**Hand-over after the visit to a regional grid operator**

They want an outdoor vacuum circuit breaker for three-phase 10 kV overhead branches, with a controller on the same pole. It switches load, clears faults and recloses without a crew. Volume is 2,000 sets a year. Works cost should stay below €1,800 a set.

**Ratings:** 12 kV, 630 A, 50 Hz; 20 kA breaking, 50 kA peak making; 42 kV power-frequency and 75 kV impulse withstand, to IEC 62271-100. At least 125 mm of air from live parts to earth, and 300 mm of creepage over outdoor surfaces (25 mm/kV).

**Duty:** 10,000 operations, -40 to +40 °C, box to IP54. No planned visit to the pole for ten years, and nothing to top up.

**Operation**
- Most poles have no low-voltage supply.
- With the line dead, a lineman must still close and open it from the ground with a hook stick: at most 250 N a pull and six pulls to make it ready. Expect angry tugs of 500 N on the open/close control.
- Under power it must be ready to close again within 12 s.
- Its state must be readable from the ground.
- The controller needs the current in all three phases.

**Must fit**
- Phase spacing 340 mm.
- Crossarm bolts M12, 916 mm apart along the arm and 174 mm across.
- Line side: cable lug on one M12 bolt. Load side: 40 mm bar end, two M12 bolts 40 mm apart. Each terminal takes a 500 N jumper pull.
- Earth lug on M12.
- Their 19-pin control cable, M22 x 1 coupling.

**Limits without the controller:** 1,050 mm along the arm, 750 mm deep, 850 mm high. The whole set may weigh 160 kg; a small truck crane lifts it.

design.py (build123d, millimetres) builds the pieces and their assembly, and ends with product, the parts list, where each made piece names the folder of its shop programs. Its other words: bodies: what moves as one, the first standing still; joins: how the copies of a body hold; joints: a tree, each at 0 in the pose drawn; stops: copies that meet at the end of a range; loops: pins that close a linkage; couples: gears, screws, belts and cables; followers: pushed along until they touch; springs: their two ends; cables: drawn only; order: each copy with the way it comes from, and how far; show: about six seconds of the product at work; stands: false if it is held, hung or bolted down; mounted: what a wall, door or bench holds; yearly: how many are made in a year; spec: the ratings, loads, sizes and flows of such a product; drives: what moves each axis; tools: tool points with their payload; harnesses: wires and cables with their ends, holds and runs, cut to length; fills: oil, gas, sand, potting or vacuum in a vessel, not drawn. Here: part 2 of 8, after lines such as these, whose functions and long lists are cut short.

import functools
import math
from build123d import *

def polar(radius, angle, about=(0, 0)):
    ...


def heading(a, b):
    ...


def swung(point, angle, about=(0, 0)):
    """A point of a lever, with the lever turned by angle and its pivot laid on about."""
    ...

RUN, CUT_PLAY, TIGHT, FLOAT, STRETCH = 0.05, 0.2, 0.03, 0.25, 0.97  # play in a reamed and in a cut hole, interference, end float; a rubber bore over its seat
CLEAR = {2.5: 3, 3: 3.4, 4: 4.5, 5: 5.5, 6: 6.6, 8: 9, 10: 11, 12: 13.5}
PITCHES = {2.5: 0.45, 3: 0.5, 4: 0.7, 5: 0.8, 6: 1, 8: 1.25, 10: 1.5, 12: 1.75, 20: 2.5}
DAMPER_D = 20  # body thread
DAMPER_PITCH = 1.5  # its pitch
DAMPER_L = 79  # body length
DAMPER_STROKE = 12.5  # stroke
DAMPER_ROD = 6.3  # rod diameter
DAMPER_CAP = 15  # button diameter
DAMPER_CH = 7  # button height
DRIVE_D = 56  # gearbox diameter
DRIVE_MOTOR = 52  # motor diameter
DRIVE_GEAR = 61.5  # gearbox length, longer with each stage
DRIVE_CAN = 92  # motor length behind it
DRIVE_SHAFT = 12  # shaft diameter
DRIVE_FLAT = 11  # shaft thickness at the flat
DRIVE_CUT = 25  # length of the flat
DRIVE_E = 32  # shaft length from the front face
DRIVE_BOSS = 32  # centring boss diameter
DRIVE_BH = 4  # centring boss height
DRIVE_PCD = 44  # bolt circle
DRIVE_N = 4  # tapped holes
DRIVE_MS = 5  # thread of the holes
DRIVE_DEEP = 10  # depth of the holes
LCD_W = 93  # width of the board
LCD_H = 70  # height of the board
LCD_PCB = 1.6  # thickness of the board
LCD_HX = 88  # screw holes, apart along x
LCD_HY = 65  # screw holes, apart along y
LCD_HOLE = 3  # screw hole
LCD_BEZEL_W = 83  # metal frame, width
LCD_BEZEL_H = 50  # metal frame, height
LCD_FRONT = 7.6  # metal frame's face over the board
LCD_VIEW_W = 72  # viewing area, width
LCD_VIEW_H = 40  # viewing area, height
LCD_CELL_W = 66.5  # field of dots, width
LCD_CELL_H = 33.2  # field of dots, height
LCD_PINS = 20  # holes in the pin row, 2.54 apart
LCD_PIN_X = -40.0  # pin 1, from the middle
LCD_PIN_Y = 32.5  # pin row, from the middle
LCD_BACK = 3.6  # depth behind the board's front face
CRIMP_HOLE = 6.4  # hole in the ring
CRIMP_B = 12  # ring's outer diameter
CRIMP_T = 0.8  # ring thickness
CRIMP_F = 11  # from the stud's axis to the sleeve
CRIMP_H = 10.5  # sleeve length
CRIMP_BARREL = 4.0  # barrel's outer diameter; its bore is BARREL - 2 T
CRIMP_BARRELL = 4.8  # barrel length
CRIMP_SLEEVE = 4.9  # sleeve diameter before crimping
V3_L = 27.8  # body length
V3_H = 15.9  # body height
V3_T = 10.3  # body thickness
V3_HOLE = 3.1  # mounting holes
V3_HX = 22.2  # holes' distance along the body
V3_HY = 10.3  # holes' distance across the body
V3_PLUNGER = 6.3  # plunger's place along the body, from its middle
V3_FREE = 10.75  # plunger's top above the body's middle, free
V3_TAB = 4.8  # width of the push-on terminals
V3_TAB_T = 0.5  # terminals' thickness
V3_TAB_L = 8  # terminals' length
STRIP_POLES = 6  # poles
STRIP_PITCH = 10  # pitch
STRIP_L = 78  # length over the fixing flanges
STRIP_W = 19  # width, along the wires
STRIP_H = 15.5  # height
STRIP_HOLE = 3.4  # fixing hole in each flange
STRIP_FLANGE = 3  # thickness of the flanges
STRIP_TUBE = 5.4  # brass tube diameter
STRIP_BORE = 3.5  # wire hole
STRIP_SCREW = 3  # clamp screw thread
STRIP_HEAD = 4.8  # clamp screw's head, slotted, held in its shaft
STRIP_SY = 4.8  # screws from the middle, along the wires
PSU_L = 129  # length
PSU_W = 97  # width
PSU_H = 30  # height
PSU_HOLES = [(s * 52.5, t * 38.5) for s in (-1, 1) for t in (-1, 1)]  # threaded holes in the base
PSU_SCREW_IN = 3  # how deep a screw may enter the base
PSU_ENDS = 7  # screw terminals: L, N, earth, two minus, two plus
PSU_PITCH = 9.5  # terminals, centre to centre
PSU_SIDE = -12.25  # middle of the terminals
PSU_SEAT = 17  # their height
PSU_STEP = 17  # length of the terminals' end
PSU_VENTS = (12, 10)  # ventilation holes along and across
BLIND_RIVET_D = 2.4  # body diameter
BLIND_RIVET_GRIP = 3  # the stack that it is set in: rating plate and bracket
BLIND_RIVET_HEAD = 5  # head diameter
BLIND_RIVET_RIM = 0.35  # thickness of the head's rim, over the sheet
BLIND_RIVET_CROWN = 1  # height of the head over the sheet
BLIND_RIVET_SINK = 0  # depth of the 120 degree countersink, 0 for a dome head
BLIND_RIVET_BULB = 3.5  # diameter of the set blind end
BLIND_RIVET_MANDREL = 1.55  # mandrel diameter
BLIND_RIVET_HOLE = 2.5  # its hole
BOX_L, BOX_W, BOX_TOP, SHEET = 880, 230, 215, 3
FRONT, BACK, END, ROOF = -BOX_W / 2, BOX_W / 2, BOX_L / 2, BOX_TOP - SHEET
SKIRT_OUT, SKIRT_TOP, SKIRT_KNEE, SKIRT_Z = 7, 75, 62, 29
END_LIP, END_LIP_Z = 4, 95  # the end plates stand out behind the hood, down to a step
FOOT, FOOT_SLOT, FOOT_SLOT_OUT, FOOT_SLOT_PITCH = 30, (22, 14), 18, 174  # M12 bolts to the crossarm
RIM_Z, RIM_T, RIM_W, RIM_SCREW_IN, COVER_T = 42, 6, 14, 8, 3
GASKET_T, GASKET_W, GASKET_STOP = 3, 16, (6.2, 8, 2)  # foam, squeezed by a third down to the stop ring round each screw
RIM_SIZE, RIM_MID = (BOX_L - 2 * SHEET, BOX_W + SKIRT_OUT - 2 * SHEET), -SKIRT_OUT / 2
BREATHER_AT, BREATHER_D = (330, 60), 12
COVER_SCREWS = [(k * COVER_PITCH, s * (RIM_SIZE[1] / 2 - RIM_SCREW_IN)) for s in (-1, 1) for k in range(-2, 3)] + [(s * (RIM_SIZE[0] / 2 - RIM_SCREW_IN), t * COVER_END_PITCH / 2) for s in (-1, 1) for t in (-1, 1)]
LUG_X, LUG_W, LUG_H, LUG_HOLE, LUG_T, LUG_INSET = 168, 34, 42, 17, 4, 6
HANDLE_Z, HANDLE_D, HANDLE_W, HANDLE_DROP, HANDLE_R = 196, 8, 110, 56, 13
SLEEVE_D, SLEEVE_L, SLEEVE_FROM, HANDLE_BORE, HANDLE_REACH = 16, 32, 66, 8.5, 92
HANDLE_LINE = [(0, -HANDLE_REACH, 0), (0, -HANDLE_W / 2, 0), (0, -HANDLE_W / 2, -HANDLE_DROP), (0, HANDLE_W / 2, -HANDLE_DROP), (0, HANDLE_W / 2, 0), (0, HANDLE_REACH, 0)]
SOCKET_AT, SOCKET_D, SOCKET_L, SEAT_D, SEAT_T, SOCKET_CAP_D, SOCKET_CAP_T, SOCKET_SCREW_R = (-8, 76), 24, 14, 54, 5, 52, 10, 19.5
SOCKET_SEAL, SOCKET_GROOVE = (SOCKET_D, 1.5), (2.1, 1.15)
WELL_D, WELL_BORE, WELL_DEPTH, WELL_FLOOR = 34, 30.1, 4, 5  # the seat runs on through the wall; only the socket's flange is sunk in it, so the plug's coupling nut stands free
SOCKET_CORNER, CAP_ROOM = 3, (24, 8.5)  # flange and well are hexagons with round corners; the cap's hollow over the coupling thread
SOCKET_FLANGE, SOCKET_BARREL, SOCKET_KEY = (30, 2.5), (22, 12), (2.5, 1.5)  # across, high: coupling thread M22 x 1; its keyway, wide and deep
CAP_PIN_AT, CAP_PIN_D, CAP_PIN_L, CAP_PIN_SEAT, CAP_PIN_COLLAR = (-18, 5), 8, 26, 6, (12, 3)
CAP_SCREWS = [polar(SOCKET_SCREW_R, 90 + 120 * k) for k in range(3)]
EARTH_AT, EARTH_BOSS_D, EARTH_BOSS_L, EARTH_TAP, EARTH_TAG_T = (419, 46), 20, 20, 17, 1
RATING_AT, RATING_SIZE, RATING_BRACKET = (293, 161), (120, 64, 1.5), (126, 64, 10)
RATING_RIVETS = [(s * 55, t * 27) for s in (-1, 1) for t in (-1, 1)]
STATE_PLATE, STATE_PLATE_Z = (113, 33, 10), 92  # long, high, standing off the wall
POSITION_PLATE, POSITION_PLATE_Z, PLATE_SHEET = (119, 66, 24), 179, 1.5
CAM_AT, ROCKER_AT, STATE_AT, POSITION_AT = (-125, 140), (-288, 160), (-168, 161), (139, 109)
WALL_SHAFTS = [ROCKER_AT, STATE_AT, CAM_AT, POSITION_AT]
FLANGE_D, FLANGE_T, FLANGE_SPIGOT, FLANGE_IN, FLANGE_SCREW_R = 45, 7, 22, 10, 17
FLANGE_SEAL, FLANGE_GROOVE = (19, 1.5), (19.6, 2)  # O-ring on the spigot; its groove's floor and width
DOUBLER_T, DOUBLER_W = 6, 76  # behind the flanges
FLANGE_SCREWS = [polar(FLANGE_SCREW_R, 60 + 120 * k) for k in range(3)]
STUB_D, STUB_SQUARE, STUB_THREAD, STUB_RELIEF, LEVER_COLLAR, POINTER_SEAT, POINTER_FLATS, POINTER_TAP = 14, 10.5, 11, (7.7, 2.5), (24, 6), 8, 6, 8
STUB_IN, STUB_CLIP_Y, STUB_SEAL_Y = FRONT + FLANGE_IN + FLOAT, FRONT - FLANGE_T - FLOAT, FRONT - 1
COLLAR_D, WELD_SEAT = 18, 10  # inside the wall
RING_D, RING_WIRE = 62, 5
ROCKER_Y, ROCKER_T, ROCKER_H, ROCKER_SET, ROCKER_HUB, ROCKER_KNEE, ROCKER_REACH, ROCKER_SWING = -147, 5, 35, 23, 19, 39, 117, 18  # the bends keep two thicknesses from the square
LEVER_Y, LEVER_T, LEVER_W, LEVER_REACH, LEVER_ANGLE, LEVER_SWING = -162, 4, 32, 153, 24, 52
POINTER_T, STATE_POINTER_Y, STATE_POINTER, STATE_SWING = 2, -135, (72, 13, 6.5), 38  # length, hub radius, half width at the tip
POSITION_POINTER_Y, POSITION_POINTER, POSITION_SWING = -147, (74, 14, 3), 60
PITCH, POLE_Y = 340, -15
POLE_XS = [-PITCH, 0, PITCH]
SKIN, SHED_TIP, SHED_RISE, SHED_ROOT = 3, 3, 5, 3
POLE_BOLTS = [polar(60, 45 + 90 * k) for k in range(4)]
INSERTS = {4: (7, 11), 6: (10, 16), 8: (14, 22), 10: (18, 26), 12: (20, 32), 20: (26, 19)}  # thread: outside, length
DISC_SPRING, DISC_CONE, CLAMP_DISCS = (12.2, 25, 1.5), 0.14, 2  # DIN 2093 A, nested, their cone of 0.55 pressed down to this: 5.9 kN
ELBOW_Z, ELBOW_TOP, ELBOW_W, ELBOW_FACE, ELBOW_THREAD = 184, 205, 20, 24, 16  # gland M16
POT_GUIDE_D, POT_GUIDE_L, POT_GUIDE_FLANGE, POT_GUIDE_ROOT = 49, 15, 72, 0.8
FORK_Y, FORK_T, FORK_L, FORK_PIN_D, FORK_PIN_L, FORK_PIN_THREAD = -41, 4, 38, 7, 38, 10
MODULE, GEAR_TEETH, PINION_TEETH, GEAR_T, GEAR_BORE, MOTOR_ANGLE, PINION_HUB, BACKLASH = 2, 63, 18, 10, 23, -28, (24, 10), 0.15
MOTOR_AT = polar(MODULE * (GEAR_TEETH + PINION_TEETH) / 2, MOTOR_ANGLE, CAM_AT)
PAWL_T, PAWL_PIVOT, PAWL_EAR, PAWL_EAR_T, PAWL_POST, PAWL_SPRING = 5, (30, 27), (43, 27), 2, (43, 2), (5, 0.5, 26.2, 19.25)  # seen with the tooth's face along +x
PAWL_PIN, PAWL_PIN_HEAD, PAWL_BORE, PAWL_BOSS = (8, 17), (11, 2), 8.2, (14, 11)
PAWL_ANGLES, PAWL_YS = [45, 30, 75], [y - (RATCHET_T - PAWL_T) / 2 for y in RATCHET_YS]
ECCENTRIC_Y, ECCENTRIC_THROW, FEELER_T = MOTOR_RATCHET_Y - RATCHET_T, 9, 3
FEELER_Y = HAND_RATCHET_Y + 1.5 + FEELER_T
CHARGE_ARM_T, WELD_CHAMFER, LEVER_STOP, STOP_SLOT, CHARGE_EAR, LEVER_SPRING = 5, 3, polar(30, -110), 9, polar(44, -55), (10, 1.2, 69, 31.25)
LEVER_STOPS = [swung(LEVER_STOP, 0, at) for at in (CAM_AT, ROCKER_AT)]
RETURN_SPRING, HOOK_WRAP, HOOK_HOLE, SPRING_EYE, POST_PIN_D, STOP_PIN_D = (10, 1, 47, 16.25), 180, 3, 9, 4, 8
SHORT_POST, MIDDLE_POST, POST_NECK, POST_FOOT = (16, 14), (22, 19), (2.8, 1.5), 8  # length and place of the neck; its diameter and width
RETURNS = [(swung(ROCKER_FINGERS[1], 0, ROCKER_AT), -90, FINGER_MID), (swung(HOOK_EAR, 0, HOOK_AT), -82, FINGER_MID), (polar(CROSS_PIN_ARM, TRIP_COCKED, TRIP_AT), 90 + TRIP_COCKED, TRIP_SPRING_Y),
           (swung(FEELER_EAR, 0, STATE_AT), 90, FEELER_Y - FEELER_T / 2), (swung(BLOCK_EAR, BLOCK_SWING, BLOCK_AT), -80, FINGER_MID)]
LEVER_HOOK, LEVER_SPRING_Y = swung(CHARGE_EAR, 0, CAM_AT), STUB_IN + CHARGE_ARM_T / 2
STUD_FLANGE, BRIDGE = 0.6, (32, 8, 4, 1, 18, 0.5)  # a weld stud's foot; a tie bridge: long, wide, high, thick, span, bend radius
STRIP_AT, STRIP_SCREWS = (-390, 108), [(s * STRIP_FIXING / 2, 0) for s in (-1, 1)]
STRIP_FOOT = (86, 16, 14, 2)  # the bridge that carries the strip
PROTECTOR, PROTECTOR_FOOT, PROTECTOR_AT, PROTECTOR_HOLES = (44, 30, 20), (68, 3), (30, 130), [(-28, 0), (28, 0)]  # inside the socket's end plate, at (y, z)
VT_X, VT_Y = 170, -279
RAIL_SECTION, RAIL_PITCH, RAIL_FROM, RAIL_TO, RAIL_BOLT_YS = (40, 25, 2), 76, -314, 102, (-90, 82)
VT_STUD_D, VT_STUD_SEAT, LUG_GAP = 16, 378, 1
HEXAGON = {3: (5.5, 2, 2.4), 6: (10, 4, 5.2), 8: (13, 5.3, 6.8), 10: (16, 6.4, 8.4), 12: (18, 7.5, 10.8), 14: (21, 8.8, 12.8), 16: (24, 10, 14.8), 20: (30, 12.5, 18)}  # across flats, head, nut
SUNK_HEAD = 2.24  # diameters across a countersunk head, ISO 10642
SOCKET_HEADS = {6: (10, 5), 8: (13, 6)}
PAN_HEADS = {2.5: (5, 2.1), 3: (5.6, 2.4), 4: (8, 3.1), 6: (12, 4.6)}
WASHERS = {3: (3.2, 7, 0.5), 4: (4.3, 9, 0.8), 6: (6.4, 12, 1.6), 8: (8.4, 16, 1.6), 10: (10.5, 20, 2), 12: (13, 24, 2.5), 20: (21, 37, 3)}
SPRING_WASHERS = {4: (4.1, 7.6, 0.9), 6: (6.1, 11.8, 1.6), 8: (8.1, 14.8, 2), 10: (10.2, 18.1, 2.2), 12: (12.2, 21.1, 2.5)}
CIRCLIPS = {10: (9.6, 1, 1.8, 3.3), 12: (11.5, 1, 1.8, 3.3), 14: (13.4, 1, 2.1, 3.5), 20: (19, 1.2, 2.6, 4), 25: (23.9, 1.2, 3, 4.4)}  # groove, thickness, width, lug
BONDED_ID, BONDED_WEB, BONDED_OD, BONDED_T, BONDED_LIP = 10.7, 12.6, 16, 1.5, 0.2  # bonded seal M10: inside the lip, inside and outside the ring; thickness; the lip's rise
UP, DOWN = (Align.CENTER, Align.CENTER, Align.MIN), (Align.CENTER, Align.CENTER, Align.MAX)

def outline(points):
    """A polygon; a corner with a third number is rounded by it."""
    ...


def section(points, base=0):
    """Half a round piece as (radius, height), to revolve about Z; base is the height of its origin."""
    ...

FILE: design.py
def stepped(start, steps):
    """Half a shaft from start on, as (diameter, where it ends)."""
    points, at = [(0, start)], start
    for d, to in steps:
        points += [p for p in ((d / 2, at), (d / 2, to)) if p != points[-1]]
        at = to
    return section([*points, (0, at)], start)


def rims(builder, *ends):
    """The outer edge of a round piece at its lower (0) and its upper (-1) end."""
    return [builder.edges().filter_by(GeomType.CIRCLE).group_by(Axis.Z)[end].sort_by(SortBy.RADIUS)[-1] for end in ends]


def core_drill(d, pitch=None):
    return round(d - (pitch or PITCHES[d]), 1)


@functools.cache
def tapped_hole(d, depth):
    """A blind thread along +z, with the core hole three pitches deeper."""
    with BuildPart() as hole:
        revolve(stepped(0, [(d, depth), (core_drill(d), depth + 3 * PITCHES[d])]), Axis.Z)
    return hole.part


def clip_groove(d, y, play=RUN):
    """The steps of a shaft up to and through the DIN 471 groove of a ring whose rear face lies at y."""
    groove, t = CIRCLIPS[d][:2]
    return [(d - play, y - t - 0.05), (groove, y + 0.05)]


def folded(line, t, radius):
    """The section of sheet of thickness t, bent along a middle line with that inside radius."""
    ways = [heading(a, b) for a, b in zip(line, line[1:])]
    sides = {1: [], -1: []}
    for p, before, after in zip(line, [ways[0], *ways], [*ways, ways[-1]]):
        turn = (after - before + 180) % 360 - 180
        for s, side in sides.items():
            corner = polar(s * t / 2 / math.cos(math.radians(turn / 2)), before + turn / 2 + 90, p)
            side.append((*corner, radius + t * (s * turn < 0)) if abs(turn) > 0.01 else corner)
    return outline(sides[-1] + sides[1][::-1])


def arms(hub, *ends, at=(0, 0)):
    """A lever: a hub of that radius, tapering to each (point, radius)."""
    with BuildSketch() as sketch:
        with Locations(at):
            Circle(hub)
        for end, r in ends:
            way, lean = heading(at, end), math.degrees(math.acos((hub - r) / math.dist(at, end)))
            Polygon(polar(hub, way - lean, at), polar(r, way - lean, end), polar(r, way + lean, end), polar(hub, way + lean, at), align=None)
            with Locations(end):
                Circle(r)
    return sketch.sketch


def keyed_hole(d, flats):
    """The hole that takes torque from a shaft with two flats."""
    with BuildSketch() as sketch:
        Circle(d / 2)
        Rectangle(d + 1, flats, mode=Mode.INTERSECT)
    return sketch.sketch


def two_flats(flats, z, play=RUN):
    """What the mill takes off a shaft to leave two flats, from z on."""
    with BuildSketch(Plane.XY.offset(z)) as sketch:
        with GridLocations(0, flats - play + 10, 1, 2):
            Rectangle(40, 10)
    return sketch.sketch


def eased(sketch, radius):
    """The sketch with the inside corners of its outline rounded."""
    return offset(offset(sketch, radius, kind=Kind.INTERSECTION, mode=Mode.PRIVATE), -radius, mode=Mode.PRIVATE)


def shed_line(core, sheds, rise=SHED_RISE, tip=SHED_TIP, root=SHED_ROOT):
    """The outside of an insulator, upward, over sheds (height, radius)."""
    return [p for z, r in sheds for p in ((core, z - tip / 2 - 0.5, root), (r, z - tip / 2, 0.4 * tip), (r, z + tip / 2, 0.4 * tip), (core, z + tip / 2 + rise, root))]


def seal_groove(ring, groove, z=0):
    """Half the groove of an O-ring in a flat face, from z upward."""
    middle, (wide, deep) = sum(ring) / 2, groove
    return section([(middle - wide / 2, z), (middle + wide / 2, z), (middle + wide / 2, z + deep), (middle - wide / 2, z + deep)])


def teeth(count):
    """A spur gear with 20 degree involute teeth, one of them along +x."""
    pitch = MODULE * count / 2
    base, root, tip = pitch * math.cos(math.radians(20)), pitch - 1.25 * MODULE, pitch + MODULE
    roll = lambda r: math.degrees(math.tan(math.acos(base / r)) - math.acos(base / r))
    half = lambda r: 90 / count - math.degrees(BACKLASH / 2 / pitch) + roll(pitch) - roll(max(r, base))
    flank = [max(root, base), pitch, tip]
    with BuildSketch() as sketch:
        with BuildLine():
            for k in range(count):
                a = 360 * k / count
                for s in (-1, 1):
                    ThreePointArc(*[polar(r, a + s * half(r)) for r in flank])
                    if root < base:
                        Line(polar(root, a + s * half(root)), polar(base, a + s * half(base)))
                Line(polar(tip, a - half(tip)), polar(tip, a + half(tip)))
                Line(polar(root, a + half(root)), polar(root, a + 360 / count - half(root)))
        make_face()
    return sketch.sketch


def hexagon_blank(flats, height):
    """The turned blank that chamfers a hexagon's corners."""
    corner = flats / math.sqrt(3) + 0.01
    cut = (corner - flats / 2) * 0.8
    return section([(0, 0), (flats / 2 - 0.01, 0), (corner, cut), (corner, height - cut), (flats / 2 - 0.01, height), (0, height)])


# ======== Standard parts


@functools.cache
def make_hex_bolt(d, length):
    flats, head, _ = HEXAGON[d]
    with BuildPart() as bolt:
        with BuildSketch():
            RegularPolygon(flats / 2, 6, major_radius=False)
        extrude(amount=head)
        revolve(hexagon_blank(flats, head), Axis.Z, mode=Mode.INTERSECT)
        Cylinder(d / 2, length, align=DOWN)
        chamfer(bolt.edges().group_by(Axis.Z)[0], 0.6)
    return bolt.part


@functools.cache
def make_nut(d, height=None, flats=None):
    flats, height = flats or HEXAGON[d][0], height or HEXAGON[d][2]
    with BuildPart() as nut:
        with BuildSketch():
            RegularPolygon(flats / 2, 6, major_radius=False)
            Circle(d / 2, mode=Mode.SUBTRACT)
        extrude(amount=height)
        revolve(hexagon_blank(flats, height), Axis.Z, mode=Mode.INTERSECT)
    return nut.part


@functools.cache
def make_dome_nut():
    with BuildPart() as nut:
        add(make_nut(10, 8))
        revolve(section([(5, 8), (7.6, 8), (7.6, 20, 7.3), (0, 20), (0, 12), (5, 12)]), Axis.Z)
    return nut.part


@functools.cache
def make_cap_screw(d, length):
    head, key = SOCKET_HEADS[d]
    with BuildPart() as screw:
        revolve(stepped(-length, [(d, 0), (head, d)]).moved(Location((0, 0, -length))), Axis.Z)
        chamfer(screw.edges().group_by(Axis.Z)[0] + screw.edges().group_by(Axis.Z)[-1], 0.1 * d)
        with BuildSketch(Plane.XY.offset(d)):
            RegularPolygon(key / 2, 6, major_radius=False)
        extrude(amount=-0.55 * d, mode=Mode.SUBTRACT)
    return screw.part


@functools.cache
def make_sunk_screw(d, length):
    with BuildPart() as screw:
        revolve(section([(0, -length), (0.4 * d, -length), (d / 2, 0.1 * d - length), (d / 2, -0.62 * d), (SUNK_HEAD * d / 2, 0), (0, 0)]), Axis.Z)
        with BuildSketch():
            RegularPolygon(0.31 * d, 6, major_radius=False)
        extrude(amount=-0.44 * d, mode=Mode.SUBTRACT)
    return screw.part


@functools.cache
def make_pan_screw(d, length):
    head, high = PAN_HEADS[d]
    with BuildPart() as screw:
        revolve(section([(0, -length), (0.38 * d, -length), (d / 2, 0.12 * d - length), (d / 2, 0), (head / 2, 0), (head / 2, high, 0.55 * high), (0, high)]), Axis.Z)
        with BuildSketch(Plane.XY.offset(high)):
            Rectangle(0.5 * head, 0.2 * d)
            Rectangle(0.2 * d, 0.5 * head)
        extrude(amount=-0.6 * high, mode=Mode.SUBTRACT)
    return screw.part


@functools.cache
def make_set_screw(d, length):
    with BuildPart() as screw:
        Cylinder(d / 2, length, align=DOWN)
        chamfer(screw.edges().group_by(Axis.Z)[0], 0.6)
        with BuildSketch():
            RegularPolygon(d / 4, 6, major_radius=False)
        extrude(amount=-0.47 * d, mode=Mode.SUBTRACT)
    return screw.part


@functools.cache
def make_tube(bore, outside, length):
    with BuildPart() as tube:
        with BuildSketch():
            Circle(outside / 2)
            Circle(bore / 2, mode=Mode.SUBTRACT)
        extrude(amount=length)
    return tube.part


def make_washer(d):
    return make_tube(*WASHERS[d])


@functools.cache
def make_spring_washer(d):
    """DIN 127 B, pressed flat."""
    with BuildPart() as washer:
        add(make_tube(*SPRING_WASHERS[d]))
        Box(2 * d, 0.1 * d, d, align=(Align.MIN, Align.CENTER, Align.CENTER), mode=Mode.SUBTRACT)
    return washer.part


@functools.cache
def make_disc_spring():
    """As fitted; the outer edge stands on z = 0."""
    bore, outside, t = DISC_SPRING
    with BuildPart() as disc:
        revolve(section([(outside / 2, 0), (outside / 2, t), (bore / 2, t + DISC_CONE), (bore / 2, DISC_CONE)]), Axis.Z)
    return disc.part


@functools.cache
def make_weld_stud(d, length):
    with BuildPart() as stud:
        revolve(stepped(0, [(d + 1.5, STUD_FLANGE), (d, length)]), Axis.Z)
    return stud.part


@functools.cache
def make_dowel(d, length, align=UP):
    with BuildPart() as pin:
        Cylinder(d / 2, length, align=align)
        chamfer(pin.edges().filter_by(GeomType.CIRCLE), 0.05 * d)
    return pin.part


@functools.cache
def make_neck_pin(length, at, d=POST_PIN_D, neck=POST_NECK):
    """DIN 1469: a spring's hook lies in the neck."""
    with BuildPart() as pin:
        revolve(stepped(0, [(d, at - neck[1] / 2), (neck[0], at + neck[1] / 2), (d, length)]), Axis.Z)
    return pin.part


@functools.cache
def make_circlip(d):
    groove, t, width, lug = CIRCLIPS[d]
    with BuildPart() as ring:
        with BuildSketch():
            with Locations((0, 0.2 * width)):
                Circle(groove / 2 + 0.8 * width)
            Rectangle(2.6 * lug, groove / 2 + lug, align=(Align.CENTER, Align.MAX))
            Circle(groove / 2 + lug, mode=Mode.INTERSECT)
            Circle(groove / 2, mode=Mode.SUBTRACT)
            Rectangle(0.6 * lug, d, align=(Align.CENTER, Align.MAX), mode=Mode.SUBTRACT)
        extrude(amount=t)
    return ring.part


@functools.cache
def make_o_ring(bore, cord):
    with BuildPart() as ring:
        Torus((bore + cord) / 2, cord / 2)
    return ring.part


@functools.cache
def make_bonded_lip():
    bore, web = BONDED_ID / 2, BONDED_WEB / 2
    half = [(bore, 0.3 * BONDED_T), (bore + (web - bore) / 4, -BONDED_LIP), ((bore + web) / 2, -BONDED_LIP), (web, 0)]
    with BuildPart() as lip:
        revolve(section(half + [(r, BONDED_T - z) for r, z in reversed(half)]), Axis.Z)
    return lip.part


def insert_room(d):
    """Half a cast-in insert, waisted so that the resin holds it."""
    outside, length = INSERTS[d]
    return stepped(0, [(outside, 0.4 * length), (outside - 1.5, 0.7 * length), (outside, length)])


@functools.cache
def insert_blank(d):
    with BuildPart() as blank:
        revolve(insert_room(d), Axis.Z)
    return blank.part


@functools.cache
def make_insert(d):
    with BuildPart() as insert:
        add(insert_blank(d))
        Cylinder(d / 2, INSERTS[d][1] - 2, align=UP, mode=Mode.SUBTRACT)
    return insert.part


# ======== Bought units


def make_damper_body():
    high = (Align.CENTER, Align.CENTER, Align.MAX)
    with BuildPart() as body:
        Cylinder(DAMPER_D / 2 - DAMPER_PITCH, DAMPER_L, align=high)
        with Locations((0, 0, -3)):
            Cylinder(DAMPER_D / 2, DAMPER_L - 3 - 0.4 * DAMPER_D, align=high)
        with Locations((0, 0.37 * DAMPER_D + 5, 0.3 * DAMPER_D - DAMPER_L), (0, -0.37 * DAMPER_D - 5, 0.3 * DAMPER_D - DAMPER_L)):
            Box(DAMPER_D, 10, DAMPER_D, align=high, mode=Mode.SUBTRACT)  # spanner flats
        Cylinder(DAMPER_ROD / 2 + 0.1, DAMPER_STROKE + 2 * DAMPER_ROD + 2, align=high, mode=Mode.SUBTRACT)
    return body.part


def make_damper_rod():
    with BuildPart() as rod:
        with Locations((0, 0, -2 * DAMPER_ROD)):
            Cylinder(DAMPER_ROD / 2, DAMPER_STROKE + 3 + 2 * DAMPER_ROD, align=(Align.CENTER, Align.CENTER, Align.MIN))
        with Locations((0, 0, DAMPER_STROKE + 3)):
            Cylinder(DAMPER_CAP / 2, DAMPER_CH, align=(Align.CENTER, Align.CENTER, Align.MIN))
        chamfer(rod.edges().group_by(Axis.Z)[-1], 0.3 * DAMPER_CH)
    return rod.part


def make_drive_gearbox():
    with BuildPart() as box:
        with Locations((0, 0, -DRIVE_GEAR / 2)):
            Cylinder(DRIVE_D / 2, DRIVE_GEAR)
        chamfer(box.edges(), 0.4)
        with BuildSketch(Plane.XY.offset(-DRIVE_DEEP - 1), Plane.XY.offset(2 - DRIVE_GEAR)):
            Circle(DRIVE_D / 2)
            Circle(DRIVE_D / 2 - 0.4, mode=Mode.SUBTRACT)
        extrude(amount=0.5, mode=Mode.SUBTRACT)  # joints of front cover, ring gear and motor flange
        with Locations((0, 0, DRIVE_BH / 2)):
            Cylinder(DRIVE_BOSS / 2, DRIVE_BH)
        with PolarLocations(DRIVE_PCD / 2, DRIVE_N, 45):
            Cylinder(DRIVE_MS / 2, 2 * DRIVE_DEEP, mode=Mode.SUBTRACT)
        Cylinder(DRIVE_SHAFT / 2 + 0.1, 2 * DRIVE_DEEP, mode=Mode.SUBTRACT)
    return box.part


def make_drive_motor():
    end = -DRIVE_GEAR - DRIVE_CAN
    with BuildPart() as motor:
        with Locations((0, 0, end + DRIVE_CAN / 2)):
            Cylinder(DRIVE_MOTOR / 2, DRIVE_CAN)
        fillet(motor.edges().group_by(Axis.Z)[0], DRIVE_MOTOR * 0.03)
        with Locations((0, 0, end + DRIVE_CAN * 0.45)):
            Cylinder(DRIVE_MOTOR / 2 + 0.08, DRIVE_CAN * 0.6)  # flux ring rolled round the can
        with Locations((0, 0, end - 1)):
            Cylinder(DRIVE_MOTOR * 0.16, 2)  # rear bearing
        with Locations((DRIVE_MOTOR * 0.33, 0, end - 2.5), (-DRIVE_MOTOR * 0.33, 0, end - 2.5)):
            Box(0.5, DRIVE_MOTOR * 0.09, 7)  # terminals
    return motor.part


def make_drive_shaft():
    with BuildPart() as shaft:
        with Locations((0, 0, (DRIVE_E - DRIVE_DEEP) / 2)):
            Cylinder(DRIVE_SHAFT / 2, DRIVE_E + DRIVE_DEEP)
        chamfer(shaft.edges().group_by(Axis.Z)[-1], 0.4)
        with Locations((DRIVE_FLAT, 0, DRIVE_E - DRIVE_CUT / 2)):
            Box(DRIVE_SHAFT, DRIVE_SHAFT, DRIVE_CUT, mode=Mode.SUBTRACT)  # the flat
    return shaft.part


def make_lcd_board():
    with BuildPart() as board:
        with Locations((0, 0, -LCD_PCB / 2)):
            Box(LCD_W, LCD_H, LCD_PCB)
        with GridLocations(LCD_HX, LCD_HY, 2, 2):
            Hole(LCD_HOLE / 2)
        with Locations(*[(LCD_PIN_X + 2.54 * i, LCD_PIN_Y, 0) for i in range(LCD_PINS)]):
            Hole(0.5)
    return board.part


def make_lcd_bezel():
    with BuildPart() as bezel:
        with Locations((0, 0, LCD_FRONT / 2)):
            Box(LCD_BEZEL_W, LCD_BEZEL_H, LCD_FRONT)
        with Locations((0, 0, LCD_FRONT / 2 - 0.25)):
            Box(LCD_BEZEL_W - 1, LCD_BEZEL_H - 1, LCD_FRONT - 0.5, mode=Mode.SUBTRACT)
        with Locations((0, 0, LCD_FRONT)):
            Box(LCD_VIEW_W, LCD_VIEW_H, 2, mode=Mode.SUBTRACT)
    return bezel.part


def make_lcd_screen():
    with BuildPart() as screen:
        with Locations((0, 0, LCD_FRONT / 2 - 0.25)):
            Box(LCD_BEZEL_W - 1, LCD_BEZEL_H - 1, LCD_FRONT - 0.5)  # the glass and the light guide behind it
        with Locations((0, 0, LCD_FRONT - 0.5)):
            Box(LCD_CELL_W, LCD_CELL_H, 0.5)  # the field of dots
    return screen.part


def make_lcd_chips():
    with BuildPart() as chips:
        with Locations((-LCD_W / 5, -2, -(LCD_PCB + LCD_BACK) / 2), (LCD_W / 5, -2, -(LCD_PCB + LCD_BACK) / 2)):
            Cylinder(8, LCD_BACK - LCD_PCB)  # bare chips under drops of epoxy
        fillet(chips.edges().group_by(Axis.Z)[0], 1.5)
    return chips.part


def make_crimp_terminal():
    with BuildPart() as terminal:
        with BuildSketch():
            Circle(CRIMP_B / 2)
            with Locations((CRIMP_F / 2 - 0.1, 0)):
                Rectangle(CRIMP_F - 0.2, 0.85 * CRIMP_BARREL)  # the neck, which runs into the barrel
            Circle(CRIMP_HOLE / 2, mode=Mode.SUBTRACT)
        extrude(amount=CRIMP_T)
        with BuildSketch(Plane.YZ.offset(CRIMP_F - 0.8)):
            with Locations((0, CRIMP_BARREL / 2)):
                Circle(CRIMP_BARREL / 2)
                Circle(CRIMP_BARREL / 2 - CRIMP_T, mode=Mode.SUBTRACT)
        extrude(amount=CRIMP_BARRELL)
    return terminal.part


def make_crimp_sleeve():
    with BuildPart() as sleeve:
        with BuildSketch(Plane.YZ.offset(CRIMP_F)):
            with Locations((0, CRIMP_BARREL / 2)):
                Circle(CRIMP_SLEEVE / 2)
                Circle(CRIMP_BARREL / 2 + 0.03, mode=Mode.SUBTRACT)
        extrude(amount=CRIMP_H)
        fillet(sleeve.edges().filter_by(GeomType.CIRCLE).group_by(Axis.X)[-1].sort_by(SortBy.RADIUS)[-1], 0.2)
    return sleeve.part


def make_v3_body():
    mid = V3_T / 2
    with BuildPart() as body:
        with Locations((0, 0, mid)):
            Box(V3_L, V3_H, V3_T)
        fillet(body.edges().filter_by(Axis.Z), 1)
        with Locations(*[(s * V3_HX / 2, -s * V3_HY / 2, mid) for s in (-1, 1)]):
            Cylinder(V3_HOLE / 2, V3_T, mode=Mode.SUBTRACT)
        with Locations((0, 0, V3_T)):
            Box(14, 8, 0.5, mode=Mode.SUBTRACT)  # the sunk field for the ratings
        with Locations(Location((V3_PLUNGER, V3_H / 2, mid), (90, 0, 0))):
            Cylinder(1.7, 12, mode=Mode.SUBTRACT)
        with Locations((-9, -V3_H / 2 - V3_TAB_L / 2 + 0.5, mid)):
            Box(V3_TAB_T, V3_TAB_L + 1, V3_TAB)  # common
        with Locations(*[(V3_L / 2 + V3_TAB_L / 2 - 0.5, y, mid) for y in (4.5, -1.5)]):
            Box(V3_TAB_L + 1, V3_TAB_T, V3_TAB)  # normally closed, normally open
        with Locations(Location((-9, -V3_H / 2 - V3_TAB_L + 3, mid), (0, 90, 0))):
            Cylinder(0.8, 3, mode=Mode.SUBTRACT)
        with Locations(Location((V3_L / 2 + V3_TAB_L - 3, 1.5, mid), (90, 0, 0))):
            Cylinder(0.8, 9, mode=Mode.SUBTRACT)
    return body.part


def make_v3_plunger():
    with BuildPart() as plunger:
        with Locations(Location((V3_PLUNGER, V3_FREE, V3_T / 2), (90, 0, 0))):
            Cylinder(1.6, 6, align=(Align.CENTER, Align.CENTER, Align.MIN))
        fillet(plunger.edges().group_by(Axis.Y)[-1], 1)
    return plunger.part


def make_strip_housing():
    mid = 1.2 + STRIP_TUBE / 2
    with BuildPart() as housing:
        with BuildSketch():
            RectangleRounded(STRIP_L, STRIP_PITCH, 2)  # the web that joins the poles, and runs out into the flanges
            with Locations(*STRIP_SCREWS):
                Circle(STRIP_HOLE / 2, mode=Mode.SUBTRACT)
        extrude(amount=STRIP_FLANGE)
        with GridLocations(STRIP_PITCH, 1, STRIP_POLES, 1):
            Box(STRIP_PITCH - 1, STRIP_W, mid + STRIP_TUBE / 2 + 0.8, align=(Align.CENTER, Align.CENTER, Align.MIN))
            with Locations((0, -STRIP_SY), (0, STRIP_SY)):
                Cylinder(STRIP_HEAD / 2 + 1.05, STRIP_H, align=(Align.CENTER, Align.CENTER, Align.MIN))
        with GridLocations(STRIP_PITCH, 1, STRIP_POLES, 1):
            with Locations(Location((0, 0, mid), (90, 0, 0))):
                Cylinder(STRIP_TUBE / 2 + 0.03, STRIP_W + 1, mode=Mode.SUBTRACT)
            with Locations((0, -STRIP_SY, mid), (0, STRIP_SY, mid)):
                Cylinder(STRIP_SCREW / 2 + 0.5, STRIP_H, align=(Align.CENTER, Align.CENTER, Align.MIN), mode=Mode.SUBTRACT)
            with Locations((0, -STRIP_SY, mid + STRIP_TUBE / 2), (0, STRIP_SY, mid + STRIP_TUBE / 2)):
                Cylinder(STRIP_HEAD / 2 + 0.25, STRIP_H, align=(Align.CENTER, Align.CENTER, Align.MIN), mode=Mode.SUBTRACT)  # room for the head to come down
    return housing.part


def make_strip_tubes():
    with BuildPart() as tubes:
        with GridLocations(STRIP_PITCH, 1, STRIP_POLES, 1):
            with Locations(Location((0, 0, 1.2 + STRIP_TUBE / 2), (90, 0, 0))):
                Cylinder(STRIP_TUBE / 2, STRIP_W - 4)
                Cylinder(STRIP_BORE / 2, STRIP_W, mode=Mode.SUBTRACT)
            with Locations((0, -STRIP_SY, 1.2 + STRIP_TUBE / 2), (0, STRIP_SY, 1.2 + STRIP_TUBE / 2)):
                Cylinder(STRIP_SCREW / 2 + 0.03, STRIP_H, align=(Align.CENTER, Align.CENTER, Align.MIN), mode=Mode.SUBTRACT)
    return tubes.part


def make_strip_screws():
    tip = 1.2 + STRIP_TUBE / 2 + STRIP_BORE / 2
    with BuildPart() as screws:
        with GridLocations(STRIP_PITCH, 1, STRIP_POLES, 1):
            with Locations((0, -STRIP_SY, tip), (0, STRIP_SY, tip)):
                Cylinder(STRIP_SCREW / 2, STRIP_H - 1.5 - tip, align=(Align.CENTER, Align.CENTER, Align.MIN))
            with Locations((0, -STRIP_SY, STRIP_H - 1.5), (0, STRIP_SY, STRIP_H - 1.5)):
                Cylinder(STRIP_HEAD / 2, 0.7 * STRIP_SCREW, align=(Align.CENTER, Align.CENTER, Align.MAX))
                Box(STRIP_HEAD + 1, 0.8, 1.8, mode=Mode.SUBTRACT)
    return screws.part


def psu_terminal(k):
    return (PSU_L / 2 - PSU_STEP / 2, PSU_SIDE + (k + 0.5 - PSU_ENDS / 2) * PSU_PITCH)


def make_supply():
    with BuildPart() as supply:
        with Locations((-PSU_STEP / 2, 0)):
            Box(PSU_L - PSU_STEP, PSU_W, PSU_H, align=UP)
            with Locations((0, 0, PSU_H)), GridLocations(8, 8, *PSU_VENTS):
                Cylinder(2.5, 2, mode=Mode.SUBTRACT)
        Box(PSU_L, PSU_W, 1.5, align=UP)
        with Locations(psu_terminal(PSU_ENDS // 2)):
            Box(PSU_STEP, PSU_ENDS * PSU_PITCH, PSU_SEAT, align=UP)
        with Locations(*[psu_terminal(k - 0.5) for k in range(PSU_ENDS + 1)]):
            Box(PSU_STEP, 1.5, PSU_H - 5, align=UP)
        with Locations(*[(*psu_terminal(k), PSU_SEAT) for k in range(PSU_ENDS)]):
            Cylinder(3.5 / 2, LUG_GAP, align=UP)  # terminal screws, raised for the forks
            with Locations((0, 0, LUG_GAP)):
                Cylinder(0.35 * PSU_PITCH, 2.5, align=UP)
        with Locations(*PSU_HOLES):
            Cylinder(3, PSU_SCREW_IN + 1, align=UP)
            Cylinder(3 / 2, PSU_SCREW_IN, align=UP, mode=Mode.SUBTRACT)
    return supply.part


def make_blind_rivet_body():
    bore, back = BLIND_RIVET_MANDREL / 2, -BLIND_RIVET_GRIP
    with BuildPart() as body:
        with BuildSketch(Plane.XZ):
            with BuildLine():
                Polyline((BLIND_RIVET_HEAD / 2, BLIND_RIVET_RIM), (BLIND_RIVET_HEAD / 2, 0), (BLIND_RIVET_D / 2, -BLIND_RIVET_SINK), (BLIND_RIVET_D / 2, back))
                Spline((BLIND_RIVET_D / 2, back), (BLIND_RIVET_BULB / 2, back - 0.4 * BLIND_RIVET_D), (0.54 * BLIND_RIVET_D, back - BLIND_RIVET_D), tangents=((1, 0), (-0.2, -1)))  # swollen by the mandrel
                Polyline((0.54 * BLIND_RIVET_D, back - BLIND_RIVET_D), (bore, back - BLIND_RIVET_D), (bore, BLIND_RIVET_CROWN))
                ThreePointArc((bore, BLIND_RIVET_CROWN), (0.32 * BLIND_RIVET_HEAD, BLIND_RIVET_RIM + 0.72 * (BLIND_RIVET_CROWN - BLIND_RIVET_RIM)), (BLIND_RIVET_HEAD / 2, BLIND_RIVET_RIM))
            make_face()
        revolve(axis=Axis.Z)
    return body.part


def make_blind_rivet_mandrel():
    top, tail = 0.3 * BLIND_RIVET_CROWN, -BLIND_RIVET_GRIP - BLIND_RIVET_D
    with BuildPart() as mandrel:
        with Locations((0, 0, (top + tail) / 2)):
            Cylinder(BLIND_RIVET_MANDREL / 2, top - tail)  # broken off inside the head
        with Locations((0, 0, tail - 0.2 * BLIND_RIVET_D)):
            Cylinder(0.46 * BLIND_RIVET_D, 0.4 * BLIND_RIVET_D)
        fillet(mandrel.edges().group_by(Axis.Z)[0], 0.25 * BLIND_RIVET_D)
    return mandrel.part


# ======== Box


def flange_holes():
    """Reamed and tapped through the wall and what is welded behind it."""
    with BuildSketch() as sketch:
        Circle(FLANGE_SPIGOT / 2)
        with Locations(*FLANGE_SCREWS):
            Circle(4 / 2)  # tapped M4
    return sketch.sketch


def make_shell():
    half, top = BOX_W / 2 - SHEET / 2, BOX_TOP - SHEET / 2
    line = [(half, SKIRT_Z), (half, top), (-half, top), (-half, SKIRT_TOP), (-half - SKIRT_OUT, SKIRT_KNEE), (-half - SKIRT_OUT, SKIRT_Z)]
    with BuildPart() as shell:
        extrude(Plane.YZ * folded(line, SHEET, SHEET), END - SHEET, both=True)
        with BuildSketch(Plane.XY.offset(ROOF)):
            with Locations(*[(x, POLE_Y) for x in POLE_XS]):
                Circle((POT_GUIDE_FLANGE + 0.3) / 2)  # the guides' flanges locate the deck
                with Locations(*POLE_BOLTS):
                    Circle(CLEAR[10] / 2)
            with Locations(*[(VT_X + s * RAIL_PITCH / 2, y) for s in (-1, 1) for y in RAIL_BOLT_YS]):
                Circle(CLEAR[10] / 2)
        extrude(amount=SHEET, mode=Mode.SUBTRACT)
        with BuildSketch(Plane.XZ.offset(-FRONT)):
            with Locations(*WALL_SHAFTS):
                add(flange_holes())
        extrude(amount=-SHEET, mode=Mode.SUBTRACT)
        with BuildSketch(Plane.XZ.offset(-BACK)):
            with Locations(*[(x, ELBOW_Z) for x in POLE_XS]):
                Circle((ELBOW_THREAD + 0.3) / 2)  # gland hole M16
        extrude(amount=SHEET, mode=Mode.SUBTRACT)
    return shell.part


def make_wall_doubler():  # takes the pull on both levers, and carries their stops
    from_rocker = lambda p: (p[0] - ROCKER_AT[0], p[1] - ROCKER_AT[1])
    with BuildPart() as doubler:
        with BuildSketch():
            add(arms(DOUBLER_W / 2, (from_rocker(CAM_AT), DOUBLER_W / 2)))
            with Locations(*map(from_rocker, WALL_SHAFTS[:3])):
                add(flange_holes(), mode=Mode.SUBTRACT)
            with Locations(*map(from_rocker, LEVER_STOPS)):
                Circle(STOP_PIN_D / 2, mode=Mode.SUBTRACT)
        extrude(amount=DOUBLER_T)
    return doubler.part


def make_flange_seat():
    with BuildPart() as seat:
        Cylinder(FLANGE_D / 2 + 2, DOUBLER_T, align=UP)
        extrude(flange_holes(), DOUBLER_T, mode=Mode.SUBTRACT)
    return seat.part


@functools.cache
def make_right_end():
    skirt = FRONT - SKIRT_OUT
    face = [(BACK, -1), (BACK, END_LIP_Z), (BACK + END_LIP, END_LIP_Z, 1), (BACK + END_LIP, BOX_TOP, SHEET), (FRONT, BOX_TOP, 2 * SHEET), (FRONT, SKIRT_TOP), (skirt, SKIRT_KNEE), (skirt, -1)]
    with BuildPart() as end:
        extrude(Plane.XZ * folded([(-SHEET / 2, BOX_TOP), (-SHEET / 2, SHEET / 2), (FOOT, SHEET / 2)], SHEET, SHEET), BOX_W, both=True)
        extrude(Plane.YZ * outline(face), 2 * FOOT, both=True, mode=Mode.INTERSECT)
        with BuildSketch():
            with Locations((FOOT_SLOT_OUT, RIM_MID)), GridLocations(0, FOOT_SLOT_PITCH, 1, 2):
                SlotOverall(*FOOT_SLOT, rotation=90)
        extrude(amount=SHEET, mode=Mode.SUBTRACT)
    return end.part


def make_left_end():
    with BuildPart() as end:
        add(make_right_end())
        mirror(about=Plane.YZ, mode=Mode.REPLACE)
        with BuildSketch(Plane.YZ):
            with Locations(SOCKET_AT):
                Circle((WELL_D + CUT_PLAY) / 2)
        extrude(amount=SHEET, mode=Mode.SUBTRACT)
    return end.part


def make_rim():
    with BuildPart() as rim:
        with BuildSketch():
            Rectangle(*RIM_SIZE)
            RectangleRounded(RIM_SIZE[0] - 2 * RIM_W, RIM_SIZE[1] - 2 * RIM_W, 6, mode=Mode.SUBTRACT)
            with Locations((MOTOR_AT[0], RIM_SIZE[1] / 2 - RIM_W)):
                RectangleRounded(50, 10, 3, mode=Mode.SUBTRACT)  # lets the motor's tags pass
            with Locations(*COVER_SCREWS):
                Circle(6 / 2, mode=Mode.SUBTRACT)  # tapped M6
        extrude(amount=RIM_T)
    return rim.part


def cover_outline(hole):
    with BuildSketch() as sketch:
        RectangleRounded(RIM_SIZE[0] - 1, RIM_SIZE[1] - 1, 4)
        with Locations(*COVER_SCREWS):
            Circle(hole / 2, mode=Mode.SUBTRACT)
    return sketch.sketch


def make_cover_gasket():
    with BuildPart() as gasket:
        with BuildSketch():
            add(cover_outline(GASKET_STOP[1]))
            RectangleRounded(RIM_SIZE[0] - 2 * GASKET_W, RIM_SIZE[1] - 2 * GASKET_W, 6, mode=Mode.SUBTRACT)
        extrude(amount=GASKET_T)
    return gasket.part


def make_bottom_cover():
    with BuildPart() as cover:
        extrude(cover_outline(CLEAR[6]), COVER_T)
        with Locations(BREATHER_AT):
            Hole((BREATHER_D + CUT_PLAY) / 2)
    return cover.part


def make_breather():
    with BuildPart() as plug:
        with BuildSketch():
            RegularPolygon(17 / 2, 6, major_radius=False)
        extrude(amount=-6)
        add(make_tube(BREATHER_D - 5, BREATHER_D, 10))
    return plug.part


@functools.cache
def make_lifting_lug():
    eye = (0, LUG_H - LUG_W / 2)
    with BuildPart() as lug:
        with BuildSketch():
            Rectangle(LUG_W, eye[1], align=(Align.CENTER, Align.MIN))
            with Locations(eye):
                Circle(LUG_W / 2)
                Circle(LUG_HOLE / 2, mode=Mode.SUBTRACT)
        extrude(amount=LUG_T)
    return lug.part


@functools.cache
def make_handle():
    with BuildPart() as handle:
        with BuildLine():
            FilletPolyline(*HANDLE_LINE, radius=HANDLE_R)
        with BuildSketch(Plane.XZ.offset(HANDLE_REACH)):
            Circle(HANDLE_D / 2)
        sweep()
    return handle.part


def make_handle_sleeve():
    return make_tube(HANDLE_BORE, SLEEVE_D, SLEEVE_L)


def socket_seat_blank():
    with BuildPart() as seat:
        Cylinder(SEAT_D / 2, SEAT_T, align=UP)
        Cylinder(WELL_D / 2, WELL_DEPTH + WELL_FLOOR - SEAT_T, align=DOWN)
        with Locations((0, 0, SEAT_T)):
            CounterBoreHole((SOCKET_D + CUT_PLAY) / 2, (WELL_BORE - CUT_PLAY) / 2, WELL_DEPTH)
    return seat.part


def socket_hexagon(flats):
    """Keys the socket in its seat."""
    return outline([(*polar(flats / math.sqrt(3), 60 * k), SOCKET_CORNER) for k in range(6)])


def make_socket_seat():
    with BuildPart() as seat:
        add(socket_seat_blank())
        extrude(Plane.XY.offset(SEAT_T) * socket_hexagon(WELL_BORE), -WELL_DEPTH, mode=Mode.SUBTRACT)
        with Locations(*CAP_SCREWS):
            Hole(4 / 2)  # tapped M4
    return seat.part


def make_socket_cap():
    with BuildPart() as cap:
        Cylinder(SOCKET_CAP_D / 2, SOCKET_CAP_T, align=UP)
        chamfer(cap.edges().group_by(Axis.Z)[-1], 1)
        Cylinder(CAP_ROOM[0] / 2, CAP_ROOM[1], align=UP, mode=Mode.SUBTRACT)
        with Locations((0, 0, SOCKET_CAP_T)), Locations(*CAP_SCREWS):
            CounterSinkHole(CLEAR[4] / 2, SUNK_HEAD * 4 / 2, counter_sink_angle=90)
        with Locations(CAP_PIN_AT):
            Hole(CAP_PIN_SEAT / 2)
    return cap.part

def make_cap_pin():
    top = SOCKET_CAP_T + CAP_PIN_L
    with BuildPart() as pin:
        revolve(stepped(0, [(CAP_PIN_SEAT - RUN, SOCKET_CAP_T), (CAP_PIN_COLLAR[0], SOCKET_CAP_T + CAP_PIN_COLLAR[1]), (CAP_PIN_D, top)]), Axis.Z)
        fillet(pin.edges().group_by(Axis.Z)[-1], 2)
    return pin.part


def pin_places(pitch):
    """The nineteen contacts of a round socket."""
    return [*[polar(pitch, 60 * k) for k in range(6)], *[polar(2 * pitch, 60 * k + start) for start in (15, 45) for k in range(6)], (0, 0)]


def pin_field(pitch):
    with BuildSketch() as sketch:
        with Locations(*pin_places(pitch)):
            Circle(pitch / 5)
    return sketch.sketch


def make_box_socket():
    (flange, t), (barrel, high), (wide, deep) = SOCKET_FLANGE, SOCKET_BARREL, SOCKET_KEY
    with BuildPart() as socket:
        extrude(socket_hexagon(flange), t)
        Cylinder(barrel / 2, high, align=UP)
        Cylinder(SOCKET_D / 2, SOCKET_L, align=DOWN)
        add(make_tube(SOCKET_D, SOCKET_D + 2 * SOCKET_GROOVE[0], SOCKET_GROOVE[1]), mode=Mode.SUBTRACT)  # the O-ring lies round the thread's root
        extrude(Plane.XY.offset(high) * pin_field(4), -10, mode=Mode.SUBTRACT)
        with Locations((0, barrel / 2, high)):
            Box(wide, 2 * deep, high - WELL_DEPTH, align=DOWN, mode=Mode.SUBTRACT)
    return socket.part


def make_ct_protector():
    with BuildPart() as protector:
        with BuildSketch():
            RectangleRounded(PROTECTOR_FOOT[0], PROTECTOR[1], 4)
            with Locations(*PROTECTOR_HOLES):
                Circle(3, mode=Mode.SUBTRACT)
        extrude(amount=PROTECTOR_FOOT[1])
        Box(*PROTECTOR, align=UP)
    return protector.part


def make_earth_boss():
    with BuildPart() as boss:
        Cylinder(EARTH_BOSS_D / 2, EARTH_BOSS_L, align=UP)
        with Locations((0, 0, EARTH_BOSS_L)):
            CounterBoreHole(core_drill(12) / 2, 12 / 2, EARTH_TAP)  # tapped M12
    return boss.part


def make_earth_tag():
    with BuildPart() as tag:
        extrude(arms(12, (polar(17, 150), 4)), EARTH_TAG_T)
        Hole(13 / 2)
    return tag.part


def bridge(long, wide, high, t):
    """A strip that stands on its two ends."""
    x, z = (long - t) / 2, high - t / 2
    with BuildPart() as strip:
        extrude(Plane.XZ * folded([(-x, 0), (-x, z), (x, z), (x, 0)], t, t), wide / 2, both=True)
    return strip.part


def saddle(long, wide, high, t, span, radius):
    """A strip that stands on two feet."""
    half = [(span / 2, high - t / 2), (span / 2, t / 2), (long / 2, t / 2)]
    with BuildPart() as strip:
        extrude(Plane.XZ * folded([(-x, z) for x, z in reversed(half)] + half, t, radius), wide / 2, both=True)
    return strip.part


@functools.cache
def make_tie_bridge():
    return saddle(*BRIDGE)


def make_strip_foot():
    with BuildPart() as foot:
        add(bridge(*STRIP_FOOT))
        with Locations(*STRIP_SCREWS):
            Hole(3 / 2)  # tapped M3
    return foot.part


def wall_post(y):
    """The anchor of a spring that lies at y, behind a head; its foot is welded inside the wall."""
    neck = y - FRONT - SHEET
    with BuildPart() as post:
        revolve(stepped(0, [(POST_FOOT, neck - 1), (POST_NECK[0], neck + 1), (POST_FOOT - 1, neck + 3)]), Axis.Z)
    return post.part


def make_lever_post():
    return wall_post(LEVER_SPRING_Y)


def make_feeler_post():
    return wall_post(RETURNS[3][2])


def make_rating_bracket():
    with BuildPart() as bracket:
        add(bridge(*RATING_BRACKET, PLATE_SHEET))
        with Locations(*RATING_RIVETS):
            Hole(BLIND_RIVET_HOLE / 2)
    return bracket.part


def make_rating_plate():
    with BuildPart() as plate:
        with BuildSketch():
            RectangleRounded(*RATING_SIZE[:2], 2)
            with Locations(*RATING_RIVETS):
                Circle(BLIND_RIVET_HOLE / 2, mode=Mode.SUBTRACT)
        extrude(amount=RATING_SIZE[2])
    return plate.part


def make_state_plate():
    return bridge(*STATE_PLATE, PLATE_SHEET)


def make_position_plate():
    return bridge(*POSITION_PLATE, PLATE_SHEET)


# ======== Outer shafts, levers and pointers


@functools.cache
def make_shaft_flange():
    with BuildPart() as flange:
        Cylinder(FLANGE_D / 2, FLANGE_T, align=UP)
        Cylinder((FLANGE_SPIGOT - RUN) / 2, FLANGE_IN, align=DOWN)
        with Locations((0, 0, -(SHEET + FLANGE_GROOVE[1]) / 2)):
            add(make_tube(FLANGE_GROOVE[0], FLANGE_SPIGOT, FLANGE_GROOVE[1]), mode=Mode.SUBTRACT)
        Hole(STUB_D / 2)
        chamfer(flange.edges().group_by(Axis.Z)[0] + flange.edges().group_by(Axis.Z)[-1], 0.6)
        with Locations(*FLANGE_SCREWS):
            Hole(CLEAR[4] / 2)
    return flange.part


def through_flange():
    """The steps of a shaft from its circlip over its O-ring groove to the flange's inner end."""
    return [*clip_groove(STUB_D, STUB_CLIP_Y), (STUB_D - RUN, STUB_SEAL_Y - 1), (11.6, STUB_SEAL_Y + 1), (STUB_D - RUN, STUB_IN)]


def lever_shaft(seat_y, t):
    """From the M10 tip inward; the lever and its collar sit on a square, and an arm is welded to the inner end."""
    tip, square = seat_y - t - STUB_THREAD, seat_y - t + 0.3
    with BuildPart() as shaft:
        revolve(stepped(tip, [(10, square - STUB_RELIEF[1]), (STUB_RELIEF[0], square), *through_flange(), (STUB_D - RUN, STUB_IN + CHARGE_ARM_T)]), Axis.Z)
        chamfer(shaft.edges().group_by(Axis.Z)[0], 1)
        for turn in (0, 90):
            extrude(Rot(0, 0, turn) * two_flats(STUB_SQUARE, square - tip, CUT_PLAY), seat_y + LEVER_COLLAR[1] - square, mode=Mode.SUBTRACT)
    return shaft.part


@functools.cache
def make_lever_collar():
    with BuildPart() as collar:
        with BuildSketch():
            Circle(LEVER_COLLAR[0] / 2)
            Rectangle(STUB_SQUARE, STUB_SQUARE, mode=Mode.SUBTRACT)
        extrude(amount=LEVER_COLLAR[1])
    return collar.part


def pointer_shaft(seat_y, inner):
    """From the pointer's seat inward; the end is tapped M4."""
    tip = seat_y - POINTER_T + 0.2
    with BuildPart() as shaft:
        revolve(stepped(tip, [(POINTER_SEAT - CUT_PLAY, seat_y), *through_flange(), *inner]), Axis.Z)
        extrude(two_flats(POINTER_FLATS, 0, CUT_PLAY), seat_y - tip, mode=Mode.SUBTRACT)
        add(tapped_hole(4, POINTER_TAP), mode=Mode.SUBTRACT)
    return shaft.part


def make_rocker_shaft():
    return lever_shaft(ROCKER_Y, ROCKER_T)


def make_charging_shaft():
    return lever_shaft(LEVER_Y, LEVER_T)


def make_state_shaft():
    return pointer_shaft(STATE_POINTER_Y, [(COLLAR_D, FEELER_Y - FEELER_T), (WELD_SEAT - CUT_PLAY, FEELER_Y)])


def make_position_shaft():
    return pointer_shaft(POSITION_POINTER_Y, [(COLLAR_D, FORK_Y - FORK_T), (WELD_SEAT - CUT_PLAY, FORK_Y)])


def make_rocker():
    end = ROCKER_REACH - RING_D / 2 + 8
    line = [(-end, ROCKER_SET), (-ROCKER_KNEE, ROCKER_SET), (-ROCKER_HUB, 0), (ROCKER_HUB, 0), (ROCKER_KNEE, ROCKER_SET), (end, ROCKER_SET)]
    with BuildPart() as rocker:
        extrude(Plane.XZ * folded([(x, z + ROCKER_T / 2) for x, z in line], ROCKER_T, ROCKER_T), ROCKER_H / 2, both=True)
        Box(STUB_SQUARE, STUB_SQUARE, ROCKER_T, align=UP, mode=Mode.SUBTRACT)
        with GridLocations(2 * ROCKER_REACH, 0, 2, 1):
            Hole(RING_D / 2)  # seats of the rings
    return rocker.part


def make_charging_lever():
    with BuildPart() as lever:
        with BuildSketch():
            Circle(LEVER_W / 2)
            Rectangle(LEVER_REACH, LEVER_W, align=(Align.MIN, Align.CENTER))
            with Locations((LEVER_REACH, 0)):
                Circle(RING_D / 2, mode=Mode.SUBTRACT)  # seat of the ring
            Rectangle(STUB_SQUARE, STUB_SQUARE, mode=Mode.SUBTRACT)
        extrude(amount=LEVER_T)
    return lever.part


@functools.cache
def make_pull_ring():
    with BuildPart() as ring:
        Torus((RING_D - RING_WIRE) / 2, RING_WIRE / 2)
    return ring.part


def pointer(length, hub, tip):
    with BuildPart() as hand:
        with BuildSketch():
            add(arms(hub, ((length - 2 * tip, 0), tip)))
            Polygon((length - 2 * tip, -tip), (length, 0), (length - 2 * tip, tip), align=None)
            add(keyed_hole(POINTER_SEAT, POINTER_FLATS), mode=Mode.SUBTRACT)
        extrude(amount=POINTER_T)
    return hand.part


def make_state_pointer():
    return pointer(*STATE_POINTER)


def make_position_pointer():
    return pointer(*POSITION_POINTER)


def stop_sector(start, end, *ends):
    """An arm to those ends, with a slot over the lever stop that lets it turn clockwise from start to end."""
    radius, way, rim = math.hypot(*LEVER_STOP), heading((0, 0), LEVER_STOP), STOP_SLOT / 2 + CHARGE_ARM_T
    spare = math.degrees((STOP_SLOT - STOP_PIN_D - RUN) / 2 / radius)
    with BuildSketch() as sketch:
        add(arms(18, *ends, *[(swung(LEVER_STOP, angle), rim - 1) for angle in (start, end)]))
        with BuildLine(mode=Mode.PRIVATE):
            arc = CenterArc((0, 0), radius, way + start + spare, end - start - 2 * spare)
        SlotArc(arc, 2 * rim)
        add(arms(18, (swung(LEVER_STOP, (start + end) / 2), rim - 1)))
        SlotArc(arc, STOP_SLOT, mode=Mode.SUBTRACT)
    return sketch.sketch


def make_charging_arm():
    pivot, post = swung(PAWL_PIVOT, PAWL_ANGLES[0]), swung(PAWL_POST, PAWL_ANGLES[0])
    with BuildPart() as arm:
        with BuildSketch():
            add(stop_sector(0, LEVER_SWING, (pivot, PAWL_BOSS[0] / 2 + CHARGE_ARM_T), (post, 6), (CHARGE_EAR, 4.5)))
            Polygon((0, 0), post, pivot, align=None)
            for at, d in ((post, POST_PIN_D), (CHARGE_EAR, HOOK_HOLE)):
                with Locations(at):
                    Circle(d / 2, mode=Mode.SUBTRACT)
        extrude(amount=CHARGE_ARM_T)
        for at, d in (((0, 0), STUB_D), (pivot, PAWL_BOSS[0])):
            with Locations((*at, CHARGE_ARM_T)):
                CounterSinkHole(d / 2, d / 2 + WELD_CHAMFER, counter_sink_angle=90)  # takes the seam, which is dressed flush
    return arm.part


def make_pawl_boss(length=PAWL_BOSS[1]):  # welded through its plate, it gives a pawl's pin a long seat
    return make_tube(PAWL_PIN[0], PAWL_BOSS[0] - RUN, length)
